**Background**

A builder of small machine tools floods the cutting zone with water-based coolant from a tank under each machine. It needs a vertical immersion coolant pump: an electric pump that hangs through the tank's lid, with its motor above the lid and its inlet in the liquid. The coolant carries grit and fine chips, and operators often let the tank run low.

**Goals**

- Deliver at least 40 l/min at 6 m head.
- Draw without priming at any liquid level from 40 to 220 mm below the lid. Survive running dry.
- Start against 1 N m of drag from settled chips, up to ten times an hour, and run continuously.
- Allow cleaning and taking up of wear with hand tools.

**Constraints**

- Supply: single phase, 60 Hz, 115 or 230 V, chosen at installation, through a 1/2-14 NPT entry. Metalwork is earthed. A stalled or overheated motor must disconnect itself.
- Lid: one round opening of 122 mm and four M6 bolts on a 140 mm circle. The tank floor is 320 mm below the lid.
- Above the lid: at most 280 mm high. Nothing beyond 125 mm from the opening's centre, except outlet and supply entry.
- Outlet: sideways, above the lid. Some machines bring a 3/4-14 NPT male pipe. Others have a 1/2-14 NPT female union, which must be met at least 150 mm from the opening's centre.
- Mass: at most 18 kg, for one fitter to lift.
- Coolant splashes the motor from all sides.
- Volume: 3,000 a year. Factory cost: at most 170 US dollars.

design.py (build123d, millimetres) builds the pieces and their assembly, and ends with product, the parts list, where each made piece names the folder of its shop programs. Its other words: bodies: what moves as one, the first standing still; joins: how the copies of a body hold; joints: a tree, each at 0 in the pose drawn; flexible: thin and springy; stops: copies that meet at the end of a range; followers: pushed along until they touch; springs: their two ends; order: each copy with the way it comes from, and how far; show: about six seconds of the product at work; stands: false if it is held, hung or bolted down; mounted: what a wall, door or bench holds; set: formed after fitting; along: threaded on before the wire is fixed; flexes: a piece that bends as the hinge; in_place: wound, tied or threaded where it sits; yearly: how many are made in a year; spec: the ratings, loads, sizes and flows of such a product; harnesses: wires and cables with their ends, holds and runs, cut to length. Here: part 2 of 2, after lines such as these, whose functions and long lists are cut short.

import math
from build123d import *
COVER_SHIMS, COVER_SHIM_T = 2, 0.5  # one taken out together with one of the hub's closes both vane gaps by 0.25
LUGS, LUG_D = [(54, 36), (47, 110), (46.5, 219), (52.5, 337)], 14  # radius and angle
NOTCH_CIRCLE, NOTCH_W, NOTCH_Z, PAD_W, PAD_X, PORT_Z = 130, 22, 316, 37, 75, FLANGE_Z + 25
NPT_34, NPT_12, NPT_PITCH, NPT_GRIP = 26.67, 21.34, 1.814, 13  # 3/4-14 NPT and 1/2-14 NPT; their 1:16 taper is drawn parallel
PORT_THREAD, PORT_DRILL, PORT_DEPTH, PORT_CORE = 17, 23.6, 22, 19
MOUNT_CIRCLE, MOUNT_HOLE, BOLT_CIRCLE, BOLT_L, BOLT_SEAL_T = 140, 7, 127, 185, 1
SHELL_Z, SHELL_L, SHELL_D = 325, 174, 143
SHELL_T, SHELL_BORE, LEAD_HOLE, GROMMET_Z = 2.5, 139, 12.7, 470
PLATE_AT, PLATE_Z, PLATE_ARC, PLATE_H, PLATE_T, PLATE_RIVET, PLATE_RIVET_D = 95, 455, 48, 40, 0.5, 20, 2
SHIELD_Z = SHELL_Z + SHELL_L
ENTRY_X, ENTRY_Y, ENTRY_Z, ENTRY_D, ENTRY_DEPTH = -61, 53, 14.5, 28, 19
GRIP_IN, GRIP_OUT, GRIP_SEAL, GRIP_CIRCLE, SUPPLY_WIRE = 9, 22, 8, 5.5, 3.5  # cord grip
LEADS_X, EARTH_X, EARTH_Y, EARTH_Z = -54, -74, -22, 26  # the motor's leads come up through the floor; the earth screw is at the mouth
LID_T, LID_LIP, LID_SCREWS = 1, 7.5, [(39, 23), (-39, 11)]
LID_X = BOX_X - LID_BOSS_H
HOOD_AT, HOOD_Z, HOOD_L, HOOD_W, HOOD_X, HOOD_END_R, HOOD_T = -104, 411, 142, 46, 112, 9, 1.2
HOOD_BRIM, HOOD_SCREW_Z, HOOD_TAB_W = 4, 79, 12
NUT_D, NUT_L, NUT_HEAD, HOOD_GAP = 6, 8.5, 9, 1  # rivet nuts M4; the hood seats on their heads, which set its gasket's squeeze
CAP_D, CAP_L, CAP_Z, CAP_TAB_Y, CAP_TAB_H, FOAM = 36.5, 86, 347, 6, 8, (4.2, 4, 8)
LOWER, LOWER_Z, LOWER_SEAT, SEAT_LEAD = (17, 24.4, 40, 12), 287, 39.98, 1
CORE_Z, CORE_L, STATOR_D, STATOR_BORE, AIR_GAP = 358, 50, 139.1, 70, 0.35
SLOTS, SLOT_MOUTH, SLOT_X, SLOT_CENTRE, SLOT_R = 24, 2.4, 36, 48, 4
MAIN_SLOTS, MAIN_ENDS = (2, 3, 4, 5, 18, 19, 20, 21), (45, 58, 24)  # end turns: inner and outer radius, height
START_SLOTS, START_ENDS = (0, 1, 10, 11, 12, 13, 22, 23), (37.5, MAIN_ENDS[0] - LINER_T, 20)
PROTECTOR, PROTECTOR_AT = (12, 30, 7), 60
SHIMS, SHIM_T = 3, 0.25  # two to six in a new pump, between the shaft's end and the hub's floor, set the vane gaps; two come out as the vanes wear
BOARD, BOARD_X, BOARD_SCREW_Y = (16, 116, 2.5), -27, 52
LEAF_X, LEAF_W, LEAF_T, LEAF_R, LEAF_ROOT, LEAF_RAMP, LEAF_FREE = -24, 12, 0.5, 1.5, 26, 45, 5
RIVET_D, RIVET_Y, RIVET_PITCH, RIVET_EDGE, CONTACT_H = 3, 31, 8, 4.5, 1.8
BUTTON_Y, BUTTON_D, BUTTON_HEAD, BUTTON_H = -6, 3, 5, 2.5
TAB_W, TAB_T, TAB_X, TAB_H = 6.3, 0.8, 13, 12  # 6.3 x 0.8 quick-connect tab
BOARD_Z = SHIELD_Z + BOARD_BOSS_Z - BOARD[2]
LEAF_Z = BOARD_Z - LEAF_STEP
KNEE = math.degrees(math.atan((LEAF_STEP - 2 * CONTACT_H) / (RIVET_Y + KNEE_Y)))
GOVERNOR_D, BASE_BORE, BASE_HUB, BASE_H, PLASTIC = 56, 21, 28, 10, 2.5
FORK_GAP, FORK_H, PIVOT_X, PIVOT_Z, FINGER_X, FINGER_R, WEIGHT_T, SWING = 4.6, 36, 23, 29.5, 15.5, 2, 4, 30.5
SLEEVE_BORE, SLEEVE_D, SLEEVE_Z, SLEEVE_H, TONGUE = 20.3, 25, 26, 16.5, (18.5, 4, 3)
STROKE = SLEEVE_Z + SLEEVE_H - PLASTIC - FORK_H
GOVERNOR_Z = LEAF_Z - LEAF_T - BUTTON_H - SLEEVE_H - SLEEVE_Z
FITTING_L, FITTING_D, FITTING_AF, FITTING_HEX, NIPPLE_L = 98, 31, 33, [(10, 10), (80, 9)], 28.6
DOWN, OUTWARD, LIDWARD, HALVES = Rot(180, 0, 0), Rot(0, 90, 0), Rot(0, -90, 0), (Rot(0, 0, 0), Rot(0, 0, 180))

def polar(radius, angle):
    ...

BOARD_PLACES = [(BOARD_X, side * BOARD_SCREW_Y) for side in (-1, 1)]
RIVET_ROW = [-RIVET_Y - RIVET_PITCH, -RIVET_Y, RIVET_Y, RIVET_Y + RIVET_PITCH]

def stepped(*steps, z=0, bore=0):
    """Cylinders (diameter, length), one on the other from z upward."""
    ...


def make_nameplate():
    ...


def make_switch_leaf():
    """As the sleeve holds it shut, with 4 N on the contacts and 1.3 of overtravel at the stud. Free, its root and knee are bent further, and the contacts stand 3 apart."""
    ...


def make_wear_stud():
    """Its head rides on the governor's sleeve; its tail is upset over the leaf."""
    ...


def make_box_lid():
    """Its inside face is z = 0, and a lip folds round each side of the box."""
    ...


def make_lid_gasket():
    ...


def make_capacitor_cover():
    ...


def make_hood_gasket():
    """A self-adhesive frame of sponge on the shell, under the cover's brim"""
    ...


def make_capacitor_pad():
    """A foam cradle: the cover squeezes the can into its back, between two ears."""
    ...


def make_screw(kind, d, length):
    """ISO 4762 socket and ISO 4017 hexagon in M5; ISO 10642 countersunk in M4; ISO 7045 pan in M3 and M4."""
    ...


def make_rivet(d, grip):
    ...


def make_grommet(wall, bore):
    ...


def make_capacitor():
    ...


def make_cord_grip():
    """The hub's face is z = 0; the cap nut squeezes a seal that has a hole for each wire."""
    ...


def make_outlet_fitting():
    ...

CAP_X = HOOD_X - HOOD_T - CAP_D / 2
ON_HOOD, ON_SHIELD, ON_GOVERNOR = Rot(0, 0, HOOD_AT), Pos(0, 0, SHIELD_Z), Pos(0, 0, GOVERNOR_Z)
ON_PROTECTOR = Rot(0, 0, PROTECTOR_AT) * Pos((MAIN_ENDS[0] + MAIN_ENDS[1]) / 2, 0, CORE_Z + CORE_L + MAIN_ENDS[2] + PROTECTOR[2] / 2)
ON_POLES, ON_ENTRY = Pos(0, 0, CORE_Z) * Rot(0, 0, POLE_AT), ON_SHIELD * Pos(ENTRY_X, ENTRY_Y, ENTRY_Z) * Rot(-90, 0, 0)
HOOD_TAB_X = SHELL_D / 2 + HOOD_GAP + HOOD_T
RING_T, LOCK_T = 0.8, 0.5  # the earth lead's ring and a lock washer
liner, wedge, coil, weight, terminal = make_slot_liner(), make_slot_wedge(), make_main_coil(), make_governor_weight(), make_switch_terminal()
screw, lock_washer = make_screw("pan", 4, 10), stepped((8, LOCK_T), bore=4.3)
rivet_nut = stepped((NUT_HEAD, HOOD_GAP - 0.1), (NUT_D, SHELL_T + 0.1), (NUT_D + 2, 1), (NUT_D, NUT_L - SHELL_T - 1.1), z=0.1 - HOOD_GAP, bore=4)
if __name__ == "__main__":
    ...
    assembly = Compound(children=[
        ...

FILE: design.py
        Pos(LEAF_X, 0, BOARD_Z) * make_switch_leaf(),  # Switch leaf-1
        *[Pos(LEAF_X, side * (RIVET_Y + RIVET_PITCH / 2), BOARD_Z + BOARD[2]) * Rot(0, 0, 180) * terminal for side in (-1, 1)],  # Switch terminal
        *[Pos(LEAF_X, y, BOARD_Z + BOARD[2] + TAB_T) * make_rivet(RIVET_D, TAB_T + BOARD[2] + LEAF_T) for y in RIVET_ROW[2:]],  # Leaf rivet
        Pos(LEAF_X, RIVET_ROW[0], BOARD_Z + BOARD[2] + TAB_T) * make_rivet(RIVET_D, TAB_T + BOARD[2]),  # Terminal rivet-1
        Pos(LEAF_X, -RIVET_Y, BOARD_Z + BOARD[2] + TAB_T) * make_rivet(RIVET_D, TAB_T + BOARD[2]),  # Fixed contact-1
        Pos(LEAF_X, -RIVET_Y, BOARD_Z - 2 * CONTACT_H) * Rot(-KNEE, 0, 0) * make_rivet(RIVET_D, LEAF_T),  # Moving contact-1
        Pos(LEAF_X, BUTTON_Y, LEAF_Z - LEAF_T) * make_wear_stud(),  # Wear stud-1
        *[Pos(x, y, BOARD_Z - LOCK_T) * DOWN * screw for x, y in BOARD_PLACES],  # Screw
        ON_SHIELD * Pos(EARTH_X, EARTH_Y, EARTH_Z) * LIDWARD * lock_washer,  # Lock washer-1
        ON_SHIELD * Pos(EARTH_X - LOCK_T - RING_T, EARTH_Y, EARTH_Z) * LIDWARD * make_screw("pan", 4, 8),  # Earth screw-1
        ON_SHIELD * Pos(LEADS_X, 0) * make_grommet(3.4, 7.7),  # Box grommet-1
        ON_ENTRY * make_cord_grip(),  # Cord grip-1
        ON_SHIELD * Plane.YZ.offset(LID_X).location * make_lid_gasket(),  # Lid gasket-1
        ON_SHIELD * Plane.YZ.offset(LID_X).location * make_box_lid(),  # Box lid-1
        *[ON_SHIELD * Pos(LID_X - LID_T, y, z) * LIDWARD * stepped((6, 0.4), bore=3.2) for y, z in LID_SCREWS],  # Lid lock washer
        *[ON_SHIELD * Pos(LID_X - LID_T - 0.4, y, z) * LIDWARD * make_screw("pan", 3, 8) for y, z in LID_SCREWS],  # Lid screw
        ON_HOOD * Pos(SHELL_D / 2, 0, GROMMET_Z) * LIDWARD * make_grommet(SHELL_T + 0.3, 4.5),  # Grommet-1
        ON_HOOD * Pos(SHELL_D / 2, -FOAM[2] / 2, CAP_Z + CAP_L / 2) * Plane.ZX.location * make_capacitor_pad(),  # Capacitor pad-1
        ON_HOOD * Pos(CAP_X, 0, CAP_Z) * make_capacitor(),  # Start capacitor-1
        ON_HOOD * Pos(0, 0, HOOD_Z) * make_hood_gasket(),  # Hood gasket-1
        ON_HOOD * Pos(0, 0, HOOD_Z) * make_capacitor_cover(),  # Capacitor cover-1
        *[ON_HOOD * Pos(HOOD_TAB_X, 0, HOOD_Z + side * HOOD_SCREW_Z) * OUTWARD * lock_washer for side in (-1, 1)],  # Lock washer
        *[Pos(x, y, BOARD_Z) * DOWN * lock_washer for x, y in BOARD_PLACES],  # Lock washer
        *[ON_HOOD * Pos(SHELL_D / 2, 0, HOOD_Z + side * HOOD_SCREW_Z) * LIDWARD * rivet_nut for side in (-1, 1)],  # Rivet nut
        *[ON_HOOD * Pos(HOOD_TAB_X + LOCK_T, 0, HOOD_Z + side * HOOD_SCREW_Z) * OUTWARD * screw for side in (-1, 1)],  # Hood screw
        Rot(0, 0, PLATE_AT) * Pos(0, 0, PLATE_Z) * make_nameplate(),  # Nameplate-1
        *[Rot(0, 0, PLATE_AT + side * PLATE_RIVET) * Pos(SHELL_D / 2 + PLATE_T, 0, PLATE_Z) * OUTWARD * make_rivet(PLATE_RIVET_D, SHELL_T + PLATE_T) for side in (-1, 1)],  # Plate rivet
        Pos(PAD_X, 0, PORT_Z) * OUTWARD * make_outlet_fitting(),  # Outlet fitting-1
        Pos(PAD_X + FITTING_L - NPT_GRIP, 0, PORT_Z) * OUTWARD * stepped((NPT_12, NIPPLE_L), bore=14),  # Nipple-1
    ])


def made(name, material, finish, **more):
    return {name: {"folder": name.lower().replace(" ", "_"), "material": material, "finish": finish, **more}}


def copies(name, last, first=1):
    return [f"{name}-{k}" for k in range(first, last + 1)]


def thread(male, d, start, end, pitch=NPT_PITCH):
    return {"male": male, "d": d, "pitch": pitch, "from": start, "to": end}


def put(names, way, travel):
    return {"put": names if isinstance(names, list) else [names], "from": way, "travel": travel}


def at(radius, angle, z):
    return [*polar(radius, angle), z]


X, Y, Z, BACK, BELOW, HOOD_WAY = [1, 0, 0], [0, 1, 0], [0, 0, 1], [-1, 0, 0], [0, 0, -1], at(1, HOOD_AT, 0)
PAINT = "#9eabb3 paint"  # masked off the mating faces and screw seats that carry the earth
COIL_TOP, AMPS = CORE_Z + CORE_L, 1.8  # running current; the start branch takes 6 A for under a second
LEAD = "AWG18 XLPE 150 C"  # motor lead wire, which bears the heat of the end turns and of the varnish oven
LACED_R, LACED_Z = (MAIN_ENDS[0] + MAIN_ENDS[1]) / 2, COIL_TOP + MAIN_ENDS[2] + 4


def boxed(x, y, z):
    return [x, y, SHIELD_Z + z]


def coil_end(copy, ends, angle, way):
    """A sleeved joint on the end turns; its lead leaves anticlockwise (1) or clockwise (-1)."""
    return {"on": copy, "by": "solder", "at": at((ends[0] + ends[1]) / 2, angle, COIL_TOP + ends[2]), "out": at(0.7, angle + 90 * way, 0.7)}


def lacing(copy, angle):
    return {"by": "tape", "on": copy, "at": at(LACED_R, angle, LACED_Z), "along": at(1, angle + 90, 0)}  # laced to the end turns and varnished


def switch_tab(side):
    return {"on": f"Switch terminal-{1 + (side > 0)}", "by": "flag 6.3", "at": [LEAF_X - TAB_X, side * (RIVET_Y + RIVET_PITCH / 2), BOARD_Z + BOARD[2] - TAB_H], "out": [0, -1, 0]}


def capacitor_tab(side):
    return {"on": "Start capacitor-1", "by": "spade 6.3", "at": (ON_HOOD * Pos(CAP_X, side * CAP_TAB_Y, CAP_Z + CAP_L + CAP_TAB_H)).position, "out": Z}


def protector_lead(k):
    return {"on": "Thermal protector-1", "by": "lead", "at": (ON_PROTECTOR * Pos(3.5 * k, PROTECTOR[1] / 2)).position, "out": at(1, PROTECTOR_AT + 90, 0)}


def wire_nut(x, y, z):
    return {"by": "splice", "at": boxed(x, y, z), "along": [0, -1, 0], "after": "Cord grip-1", "fitted_in_place": True}  # a twist-on connector


def grip_hole(k):
    return {"by": "Cord grip-1", "at": (ON_ENTRY * Pos(*at(GRIP_CIRCLE / 2, 120 * k - 90, GRIP_OUT - GRIP_SEAL / 2))).position, "along": Y, "after": "Cord grip-1"}


# The leads are laced to the end turns, and their slack is drawn out through the grommets as the shield goes on, so none can reach the governor.
# They are long enough to be joined in front of the terminal box, and are then folded in.
# For 230 V, as here: L1-P1, T2-T3-T8, L2-T4-T5, P2 capped. For 115 V: L1-P1, P2-T3-T8, L2-T2-T4-T5.
# The protector's contacts lie between P1 and P2, and its heater between P2 and T1, where it carries one coil's current on either supply.
LINE_NUTS = {"l1": wire_nut(-42, -12, 9), "l2": wire_nut(-76, -12, 9)}
HARNESSES = [
    {"name": "Motor leads", "after": "@stator",
     "ends": {"p1": protector_lead(1), "p2": protector_lead(0), "t2": coil_end("Main coil-1", MAIN_ENDS, 130, 1),
              "t3": coil_end("Main coil-2", MAIN_ENDS, 222, -1), "t4": coil_end("Main coil-2", MAIN_ENDS, 234, -1), "t8": coil_end("Start winding-1", START_ENDS, 236, -1), "t5": switch_tab(1),
              **LINE_NUTS, "mid": wire_nut(-42, 24, 23), "cap": wire_nut(-66, 24, 8)},
     "holds": {"lacing 1": lacing("Main coil-1", 162), "lacing 2": lacing("Main coil-2", 198), "lacing 3": lacing("Main coil-1", 118),
               "fork": {"at": [LEADS_X, 0, LACED_Z + 17], "along": Z},
               "grommet": {"by": "Box grommet-1", "at": boxed(LEADS_X, 0, 1.7), "along": Z, "after": "Through bolt-1"}},
     "runs": [["p1", 44, "lacing 3"], ["p2", 41, "lacing 3", 41, "lacing 1"], ["t2", 31, "lacing 1"], ["t3", 23, "lacing 2"], ["t4", 34, "lacing 2"], ["t8", 35, "lacing 2"],
              ["lacing 1", 28, "fork"], ["lacing 2", 28, "fork"], {"via": ["fork", 49, "grommet"], "cover": "ties"}, ["t5", 47, "grommet"],
              ["grommet", 100, boxed(-52, -12, 17), boxed(-50, -30, 20), boxed(-42, -24, 9), "l1"],
              ["grommet", 100, boxed(-58, -12, 17), boxed(-64, -32, 18), boxed(-76, -22, 9), "l2"],
              ["grommet", 100, boxed(-48, -14, 14), boxed(-44, -28, 15), boxed(-38, -12, 20), "mid"],
              ["grommet", 100, boxed(-58, -12, 13), boxed(-60, -30, 8), boxed(-68, -14, 8), "cap"]],
     "wires": [[net, f"{a}.1", f"{b}.1", f"{LEAD} {colour}", AMPS] for net, a, b, colour in (
         ("L1", "p1", "l1", "violet"), ("P2", "p2", "cap", "brown"), ("MID", "t2", "mid", "white"), ("MID", "t3", "mid", "orange"),
         ("MID", "t8", "mid", "red"), ("L2", "t4", "l2", "yellow"), ("L2", "t5", "l2", "black"))]},
    {"name": "Heater lead", "after": "@stator", "ends": {"heater": protector_lead(-1), "t1": coil_end("Main coil-1", MAIN_ENDS, 108, -1)},
     "runs": [["heater", 29, "t1"]], "wires": [["T1", "heater.1", "t1.1", f"{LEAD} blue", AMPS]]},
    {"name": "Capacitor leads", "after": "@stator",
     "ends": {"winding": coil_end("Start winding-1", START_ENDS, HOOD_AT + 60, -1), "switch": switch_tab(-1), "c1": capacitor_tab(1), "c2": capacitor_tab(-1)},
     "holds": {"lacing": lacing("Main coil-2", HOOD_AT + 15),
               "grommet": {"by": "Grommet-1", "at": at((SHELL_D - SHELL_T) / 2, HOOD_AT, GROMMET_Z), "along": HOOD_WAY, "after": "Through bolt-1"}},
     "runs": [["winding", 40, "lacing", 52, "grommet", 34, "c1"], ["switch", 41, "grommet", 34, "c2"]],
     "wires": [["START", "winding.1", "c1.1", f"{LEAD} grey", AMPS], ["SWITCHED", "switch.1", "c2.1", f"{LEAD} black", AMPS]]},
    {"name": "Supply", "after": "Cord grip-1",
     "ends": {**{name: {**nut, "along": Y, "mates": f"Motor leads.{name}"} for name, nut in LINE_NUTS.items()},
              "pe": {"on": "Earth screw-1", "by": "ring M4", "at": boxed(EARTH_X - LOCK_T, EARTH_Y, EARTH_Z), "out": Y, "row": BACK},
              "green": {"by": "open", "at": [-5, 100, 485], "out": [-0.8, 0, 0.6]},
              "red": {"by": "open", "at": [-133, 100, 463], "out": [0.7, -0.5, 0.5]}, "yellow": {"by": "open", "at": [-123, 92, 464], "out": [0.3, -0.1, 0.95]}},
     "holds": {f"grip {k}": grip_hole(k) for k in range(3)},
     "runs": [["pe", 90, "grip 0", 85, "green"], ["l1", 95, boxed(-50, 22, 13), boxed(-58, 38, 15), "grip 1"], ["l2", 95, boxed(-78, 22, 13), "grip 2"],
              {"via": ["grip 1", 113, [-66, 92, 512], [-95, 90, 508], [-98, 88, 490], "red"], "dressed": True},
              {"via": ["grip 2", 97, [-72, 87, 510], [-103, 84, 507], [-111, 89, 492], "yellow"], "dressed": True}],
     "wires": [["L1", "red.1", "l1.1", "AWG14 red 600 V", AMPS], ["L2", "yellow.1", "l2.1", "AWG14 yellow 600 V", AMPS], ["PE", "green.1", "pe.1", "AWG14 green-yellow 600 V"]]},
]

product = {
    "name": "Vertical immersion coolant pump",
    "yearly": 3000,
    "pieces": {
        **made("Column body", "cast iron", PAINT, threads=[thread(False, NPT_34, [PAD_X, 0, PORT_Z], [PAD_X - PORT_THREAD, 0, PORT_Z])]),
        **made("Casing cover", "cast iron", PAINT),
        **made("Cover shim", "stainless steel 304", "stainless steel"),
        **made("Impeller", "stainless steel 316", "stainless steel"),
        **made("Shaft", "steel C45", "steel"),
        **made("Slinger", "rubber NBR", "black rubber"),
        **made("Rotor core", "electrical steel M400-50A", "steel"),
        **made("Rotor cage", "aluminium A380", "aluminium"),
        **made("Shell", "steel DC01", PAINT),
        **made("Stator core", "electrical steel M400-50A", "steel"),
        **made("Slot liner", "polyester film", "white plastic"),
        **made("Slot wedge", "polyester film", "white plastic"),
        **made("Phase insulator", "polyester film", "white plastic"),
        **made("Main coil", "copper winding", "copper"),
        **made("Start winding", "copper winding", "copper"),
        **made("Governor base", "PA6-GF30", "black plastic"),
        **made("Governor sleeve", "PBT-GF30 V0", "#d8cfb4 plastic"),
        **made("Governor weight", "mild steel S235", "zinc steel"),
        **made("Governor spring", "spring steel", "steel"),
        **made("Switch board", "phenolic laminate", "#7a4a22 plastic"),
        **made("Switch leaf", "phosphor bronze", "bronze", flexible=True),
        **made("Wear stud", "PA6", "white plastic", set=True),
        **made("Switch terminal", "brass C260", "brass"),
        **made("Top shield", "aluminium A380", PAINT, threads=[thread(False, NPT_12, [ENTRY_X, ENTRY_Y, ENTRY_Z], [ENTRY_X, ENTRY_Y - ENTRY_DEPTH, ENTRY_Z])]),
        **made("Box lid", "steel DC01", PAINT),
        **made("Lid gasket", "foam", "black foam"),  # closed-cell nitrile sponge
        **made("Capacitor cover", "steel DC01", "#b4bbbc paint"),
        **made("Hood gasket", "foam", "black foam"),  # closed-cell nitrile sponge
        **made("Capacitor pad", "foam", "black foam"),
        **made("Nameplate", "aluminium 5052-H32", "aluminium"),
        "Lower bearing inner ring": {"bought": "sealed ball bearing 6203-2RS C3, 17 x 40 x 12", "material": "steel", "finish": "steel"},
        "Lower bearing outer ring": {"bought": "sealed ball bearing 6203-2RS C3, 17 x 40 x 12", "material": "steel", "finish": "steel"},
        "Upper bearing inner ring": {"bought": "sealed ball bearing 6202-2RS, 15 x 35 x 11", "material": "steel", "finish": "steel"},
        "Upper bearing outer ring": {"bought": "sealed ball bearing 6202-2RS, 15 x 35 x 11", "material": "steel", "finish": "steel"},
        "Wave washer": {"bought": "bearing preload wave washer 28 x 34 x 0.4, 80 N", "material": "spring steel", "finish": "blackened steel", "flexible": True},  # 3.2 high when free
        "Shim": {"bought": "shim ring DIN 988 5 x 10 x 0.25, stainless", "material": "stainless steel 304", "finish": "stainless steel"},
        "Drive pin": {"bought": "grooved pin ISO 8740 3 x 16, stainless", "material": "stainless steel 303", "finish": "stainless steel"},  # drawn plain over its ridges
        "Pivot pin": {"bought": "hinge pin 3 x 10, knurled at one end", "material": "steel", "finish": "zinc steel"},
        "Impeller lock washer": {"bought": "toothed lock washer DIN 6798 A 5.3", "material": "spring steel", "finish": "zinc steel"},
        "Lock washer": {"bought": "toothed lock washer DIN 6798 A 4.3", "material": "spring steel", "finish": "zinc steel"},  # bites through the paint to earth
        "Impeller screw": {"bought": "ISO4017 M5x10"},
        "Cover screw": {"bought": "ISO10642 M4x12"},  # with a locking patch on the thread
        "Through bolt": {"bought": "motor through bolt M5 x 185, socket head", "material": "steel", "finish": "zinc steel", "threads": [thread(True, 5, [0, 0, 22 - BOLT_L], [0, 0, -BOLT_L], 0.8)]},
        "Sealing washer": {"bought": "bonded sealing washer M5, 9 x 1, steel with a nitrile lip", "material": "steel", "finish": "zinc steel"},
        "Screw": {"bought": "ISO7045 M4x10"},
        "Earth screw": {"bought": "ISO7045 M4x8"},
        "Lid screw": {"bought": "ISO7045 M3x8", "finish": "blackened steel"},
        "Lid lock washer": {"bought": "toothed lock washer DIN 6798 A 3.2", "material": "spring steel", "finish": "blackened steel"},
        "Hood screw": {"bought": "ISO7045 M4x10"},
        "Rivet nut": {"bought": "blind rivet nut M4, knurled, flat head, for a 6 hole", "material": "steel", "finish": "zinc steel", "set": True,
                      "threads": [thread(False, 4, [0, 0, SHELL_T + 1], [0, 0, NUT_L], 0.7)]},
        "Leaf rivet": {"bought": "RIVET 3x3.8", "material": "brass", "finish": "brass"},
        "Terminal rivet": {"bought": "RIVET 3x3.3", "material": "brass", "finish": "brass"},
        "Plate rivet": {"bought": "RIVET 2x3"},
        "Fixed contact": {"bought": "RIVET 3x3.3", "material": "silver contact AgSnO2", "finish": "silver"},
        "Moving contact": {"bought": "RIVET 3x0.5", "material": "silver contact AgSnO2", "finish": "silver"},
        "Start capacitor": {"bought": "motor start capacitor 108-130 uF 165 V AC with 15 kohm bleed resistor, 36.5 x 86", "finish": "black plastic", "grams": 95},
        "Thermal protector": {"bought": "three-lead thermal protector, sleeved, current-sensing, 130 C, 115/230 V, breaks 50/37 A locked rotor", "finish": "white plastic", "grams": 10},
        "Cord grip": {"bought": "liquid-tight cord grip 1/2 NPT with a seal for three 3.5 wires", "material": "PA6", "finish": "black plastic",
                      "threads": [thread(True, NPT_12, [0, 0, 2], [0, 0, -GRIP_IN])]},  # a conduit fitting may take its place
        "Grommet": {"bought": "rubber grommet for a 12.7 hole, bore 4.5", "material": "rubber NBR", "finish": "black rubber"},
        "Box grommet": {"bought": "rubber grommet for a 12.7 hole, bore 7.7", "material": "rubber NBR", "finish": "black rubber"},
        "Outlet fitting": {"bought": "long pipe adapter 3/4 NPT male x 1/2 NPT female, brass", "material": "brass", "finish": "brass",
                           "threads": [thread(True, NPT_34, [0, 0, 5], [0, 0, -NPT_GRIP]), thread(False, NPT_12, [0, 0, FITTING_L], [0, 0, FITTING_L - NPT_GRIP - 3])]},
        "Nipple": {"bought": "close pipe nipple 1/2 NPT, schedule 80", "material": "steel", "finish": "blackened steel", "threads": [thread(True, NPT_12, [0, 0, NIPPLE_L], [0, 0, 0])]},
    },
    "bodies": {
        "frame": ["Column body-1"],
        "rotor": ["Shaft-1", "Impeller-1", *copies("Shim", SHIMS), "Drive pin-1", "Impeller lock washer-1", "Impeller screw-1", "Slinger-1",
                  "Lower bearing inner ring-1", "Upper bearing inner ring-1", "Rotor core-1", "Rotor cage-1", "Governor base-1", "Governor spring-1", *copies("Pivot pin", 2)],
        "sleeve": ["Governor sleeve-1"],
        "weight 1": ["Governor weight-1"],
        "weight 2": ["Governor weight-2"],
        "leaf": ["Switch leaf-1", "Moving contact-1", "Wear stud-1"],
    },
    "joins": [
        ["Rotor cage-1", "Rotor core-1", "overmould"],
        # The rotor is shrunk on hot and the slinger stretched on
        *[[name, "Shaft-1", "press"] for name in ("Rotor core-1", "Governor base-1", "Lower bearing inner ring-1", "Upper bearing inner ring-1", "Drive pin-1", "Slinger-1")],
        ["Lower bearing outer ring-1", "Column body-1", "press"],  # it drops into the warmed hub, with no force through the balls
        *[[pin, "Governor base-1", "press"] for pin in copies("Pivot pin", 2)],
        ["Stator core-1", "Shell-1", "press"],
        *[[name, "Stator core-1", "glue"] for name in copies("Slot liner", SLOTS)],  # varnish bonds the insulation and the coils
        *[[*pair, "glue"] for pair in zip(copies("Slot wedge", SLOTS), copies("Slot liner", SLOTS))],
        *[[name, "Start winding-1", "glue"] for name in copies("Phase insulator", 2)],
        *[[name, f"Slot liner-{(k + shift) % SLOTS + 1}", "glue"] for name, slots, shift in
          (("Main coil-1", MAIN_SLOTS, 0), ("Main coil-2", MAIN_SLOTS, SLOTS // 2), ("Start winding-1", START_SLOTS, 0)) for k in slots],
        ["Thermal protector-1", "Main coil-1", "glue"],  # laced on and varnished
        *[[nut, "Shell-1", "crimp"] for nut in copies("Rivet nut", 2)],  # each is upset against the wall's inside
        *[[name, "Shell-1", "glue"] for name in ("Capacitor pad-1", "Hood gasket-1")],
        ["Wear stud-1", "Switch leaf-1", "stake"],
        ["Box grommet-1", "Top shield-1", "snap"],
        ["Grommet-1", "Shell-1", "snap"],
    ],
    "joints": [
        {"name": "run", "type": "hinge", "on": "frame", "moves": "rotor", "at": [0, 0, LOWER_Z], "axis": Z},
        {"name": "governor", "type": "slide", "on": "rotor", "moves": "sleeve", "at": [0, 0, GOVERNOR_Z + SLEEVE_Z], "axis": BELOW, "range": [0, STROKE]},
        *[{"name": f"swing {k}", "type": "hinge", "on": "rotor", "moves": f"weight {k}", "at": [side * PIVOT_X, 0, GOVERNOR_Z + PIVOT_Z], "axis": [0, -side, 0], "range": [0, SWING]}
          for k, side in ((1, 1), (2, -1))],
        {"name": "start switch", "type": "hinge", "on": "frame", "moves": "leaf", "at": [LEAF_X, LEAF_ROOT, BOARD_Z], "axis": X, "range": [0, LEAF_FREE],
         "flexes": "Switch leaf-1"},  # the leaf bends along its length, and the contacts open by 3
    ],
    "followers": [
        *[{"joint": f"swing {k}", "between": [f"Governor weight-{k}", "Governor sleeve-1"], "toward": 1} for k in (1, 2)],
        {"joint": "start switch", "between": ["Wear stud-1", "Governor sleeve-1"], "toward": 1},
    ],
    "stops": [
        {"joint": "governor", "at": 0, "between": ["Governor sleeve-1", "Governor weight-1"]},  # both weights, with their heels on the hub
        *[{"joint": f"swing {k}", "at": 0, "between": [f"Governor weight-{k}", "Governor base-1"]} for k in (1, 2)],
        {"joint": "governor", "at": STROKE, "between": ["Governor sleeve-1", "Governor base-1"]},
        {"joint": "start switch", "at": 0, "between": ["Moving contact-1", "Fixed contact-1"]},
    ],
    "springs": [{"copy": "Governor spring-1", "from": ["rotor", [0, 0, GOVERNOR_Z + BASE_H]], "to": ["sleeve", [0, 0, GOVERNOR_Z + SLEEVE_Z]]}],
    "harnesses": HARNESSES,
    "order": [
        {"put": ["Column body-1"]},
        {"group": "rotor", "steps": [
            {"put": ["Rotor core-1"]},
            put("Rotor cage-1", Z, 80),  # cast in place
            put("Shaft-1", BELOW, 200),
            put("Drive pin-1", Y, 25),  # pressed in on the bench; it passes the lower bearing and the hub
            {"group": "governor", "steps": [
                {"put": ["Governor base-1"]},
                put("Governor spring-1", Z, 40),
                put("Governor sleeve-1", Z, 30),
                put("Governor weight-1", X, 30),
                put("Governor weight-2", BACK, 30),
                put("Pivot pin-1", Y, 30),
                put("Pivot pin-2", [0, -1, 0], 30),
            ]},
            put("@governor", Z, 100),
            put(["Upper bearing inner ring-1", "Upper bearing outer ring-1"], Z, 25),
            put(["Lower bearing inner ring-1", "Lower bearing outer ring-1"], BELOW, 310),
        ]},
        put("@rotor", Z, 330),
        {"put": ["Slinger-1"], "along": "Shaft-1"},  # it is held between the legs as the shaft comes down
        {"group": "impeller", "steps": [{"put": ["Impeller-1"]}, *[put(shim, Z, 25) for shim in copies("Shim", SHIMS)]]},
        put("@impeller", BELOW, 40),
        put("Impeller lock washer-1", BELOW, 20),
        put("Impeller screw-1", BELOW, 30),
        *[put(shim, BELOW, 20) for shim in reversed(copies("Cover shim", COVER_SHIMS))],  # the upper one first
        put("Casing cover-1", BELOW, 20),
        put(copies("Cover screw", len(LUGS)), BELOW, 25),
        {"group": "stator", "steps": [
            {"put": ["Stator core-1"]},
            put(copies("Slot liner", SLOTS), Z, 60),
            put(copies("Slot wedge", SLOTS), Z, 60),  # the inserter pushes them in together with the coils
            {"put": copies("Main coil", 2), "in_place": "wound"},
            put("Phase insulator-1", BELOW, 30),
            put("Phase insulator-2", Z, 30),
            {"put": ["Start winding-1"], "in_place": "wound"},
            put("Thermal protector-1", Z, 15),
            put("Shell-1", Z, 130),
            put(copies("Rivet nut", 2), HOOD_WAY, 15),
            put("Nameplate-1", at(1, PLATE_AT, 0), 20),
            *[put(f"Plate rivet-{k}", at(1, PLATE_AT + side * PLATE_RIVET, 0), 15) for k, side in ((1, -1), (2, 1))],
            put("Grommet-1", HOOD_WAY, 15),
        ]},
        put("@stator", Z, 220),
        {"group": "shield", "steps": [
            {"put": ["Top shield-1"]},
            {"group": "switch", "steps": [
                {"put": ["Switch board-1"]},
                put(copies("Switch terminal", 2), Z, 20),
                put("Terminal rivet-1", Z, 15),
                put("Fixed contact-1", BELOW, 15),
                {"group": "leaf", "steps": [{"put": ["Switch leaf-1"]}, put("Moving contact-1", Z, 10), put("Wear stud-1", BELOW, 10)]},
                put("@leaf", BELOW, 20),
                put(copies("Leaf rivet", 2), Z, 15),
            ]},
            put("@switch", BELOW, 25),
            put(copies("Lock washer", 5, 4), BELOW, 25),
            put(copies("Screw", 2), BELOW, 25),
            put("Box grommet-1", BELOW, 20),
            put("Wave washer-1", BELOW, 45),  # grease keeps it in the pocket
        ]},
        put("@shield", Z, 60),
        put(copies("Sealing washer", 2), Z, 15),
        put(copies("Through bolt", 2), Z, 220),
        put("Lock washer-1", BACK, 25),
        put("Earth screw-1", BACK, 25),
        put("Cord grip-1", Y, 20),
        put("Hood gasket-1", HOOD_WAY, 20),
        put("Capacitor pad-1", HOOD_WAY, 20),
        put("Start capacitor-1", HOOD_WAY, 30),
        put("Capacitor cover-1", HOOD_WAY, 60),
        put(copies("Lock washer", 3, 2), HOOD_WAY, 20),
        put(copies("Hood screw", 2), HOOD_WAY, 20),
        put("Lid gasket-1", BACK, 15),
        put("Box lid-1", BACK, 25),
        put(copies("Lid lock washer", 2), BACK, 20),
        put(copies("Lid screw", 2), BACK, 20),
        put("Outlet fitting-1", X, 30),
        put("Nipple-1", X, 25),
    ],
    "show": [
        {"move": {"run": 360}, "seconds": 1.5},
        {"move": {"run": 900, "governor": STROKE}, "seconds": 1, "steady": True},
        {"move": {"run": 2700}, "seconds": 2.5, "steady": True},
        {"move": {"run": 2880, "governor": 0}, "seconds": 1},
    ],
    "stands": False,
    "mounted": ["Column body-1"],
    "spec": {
        "size": [None, None, 533], "grams": 15300, "volts": 230, "watts": 300,
        "mates": [["Column body-1", "3/4 NPT"], ["Column body-1", f"PCD {MOUNT_CIRCLE}"], ["Column body-1", "housing seat 6203"], ["Shaft-1", "shaft seat 6203"],
                  ["Top shield-1", "1/2 NPT"], ["Top shield-1", "housing seat 6202"], ["Shaft-1", "shaft seat 6202"]],
        "loads": [{"joint": "run", "newton_metres": 1.3}, {"on": "Impeller-1", "newtons": 100, "way": BELOW}, {"in": "Column body-1", "bar": 1}],
        "flows": [{"of": "cutting oil emulsion", "bar": 1, "in": [12, 0, 2], "out": [PAD_X + FITTING_L + 10, 0, PORT_Z], "bore": 4}],
    },
}
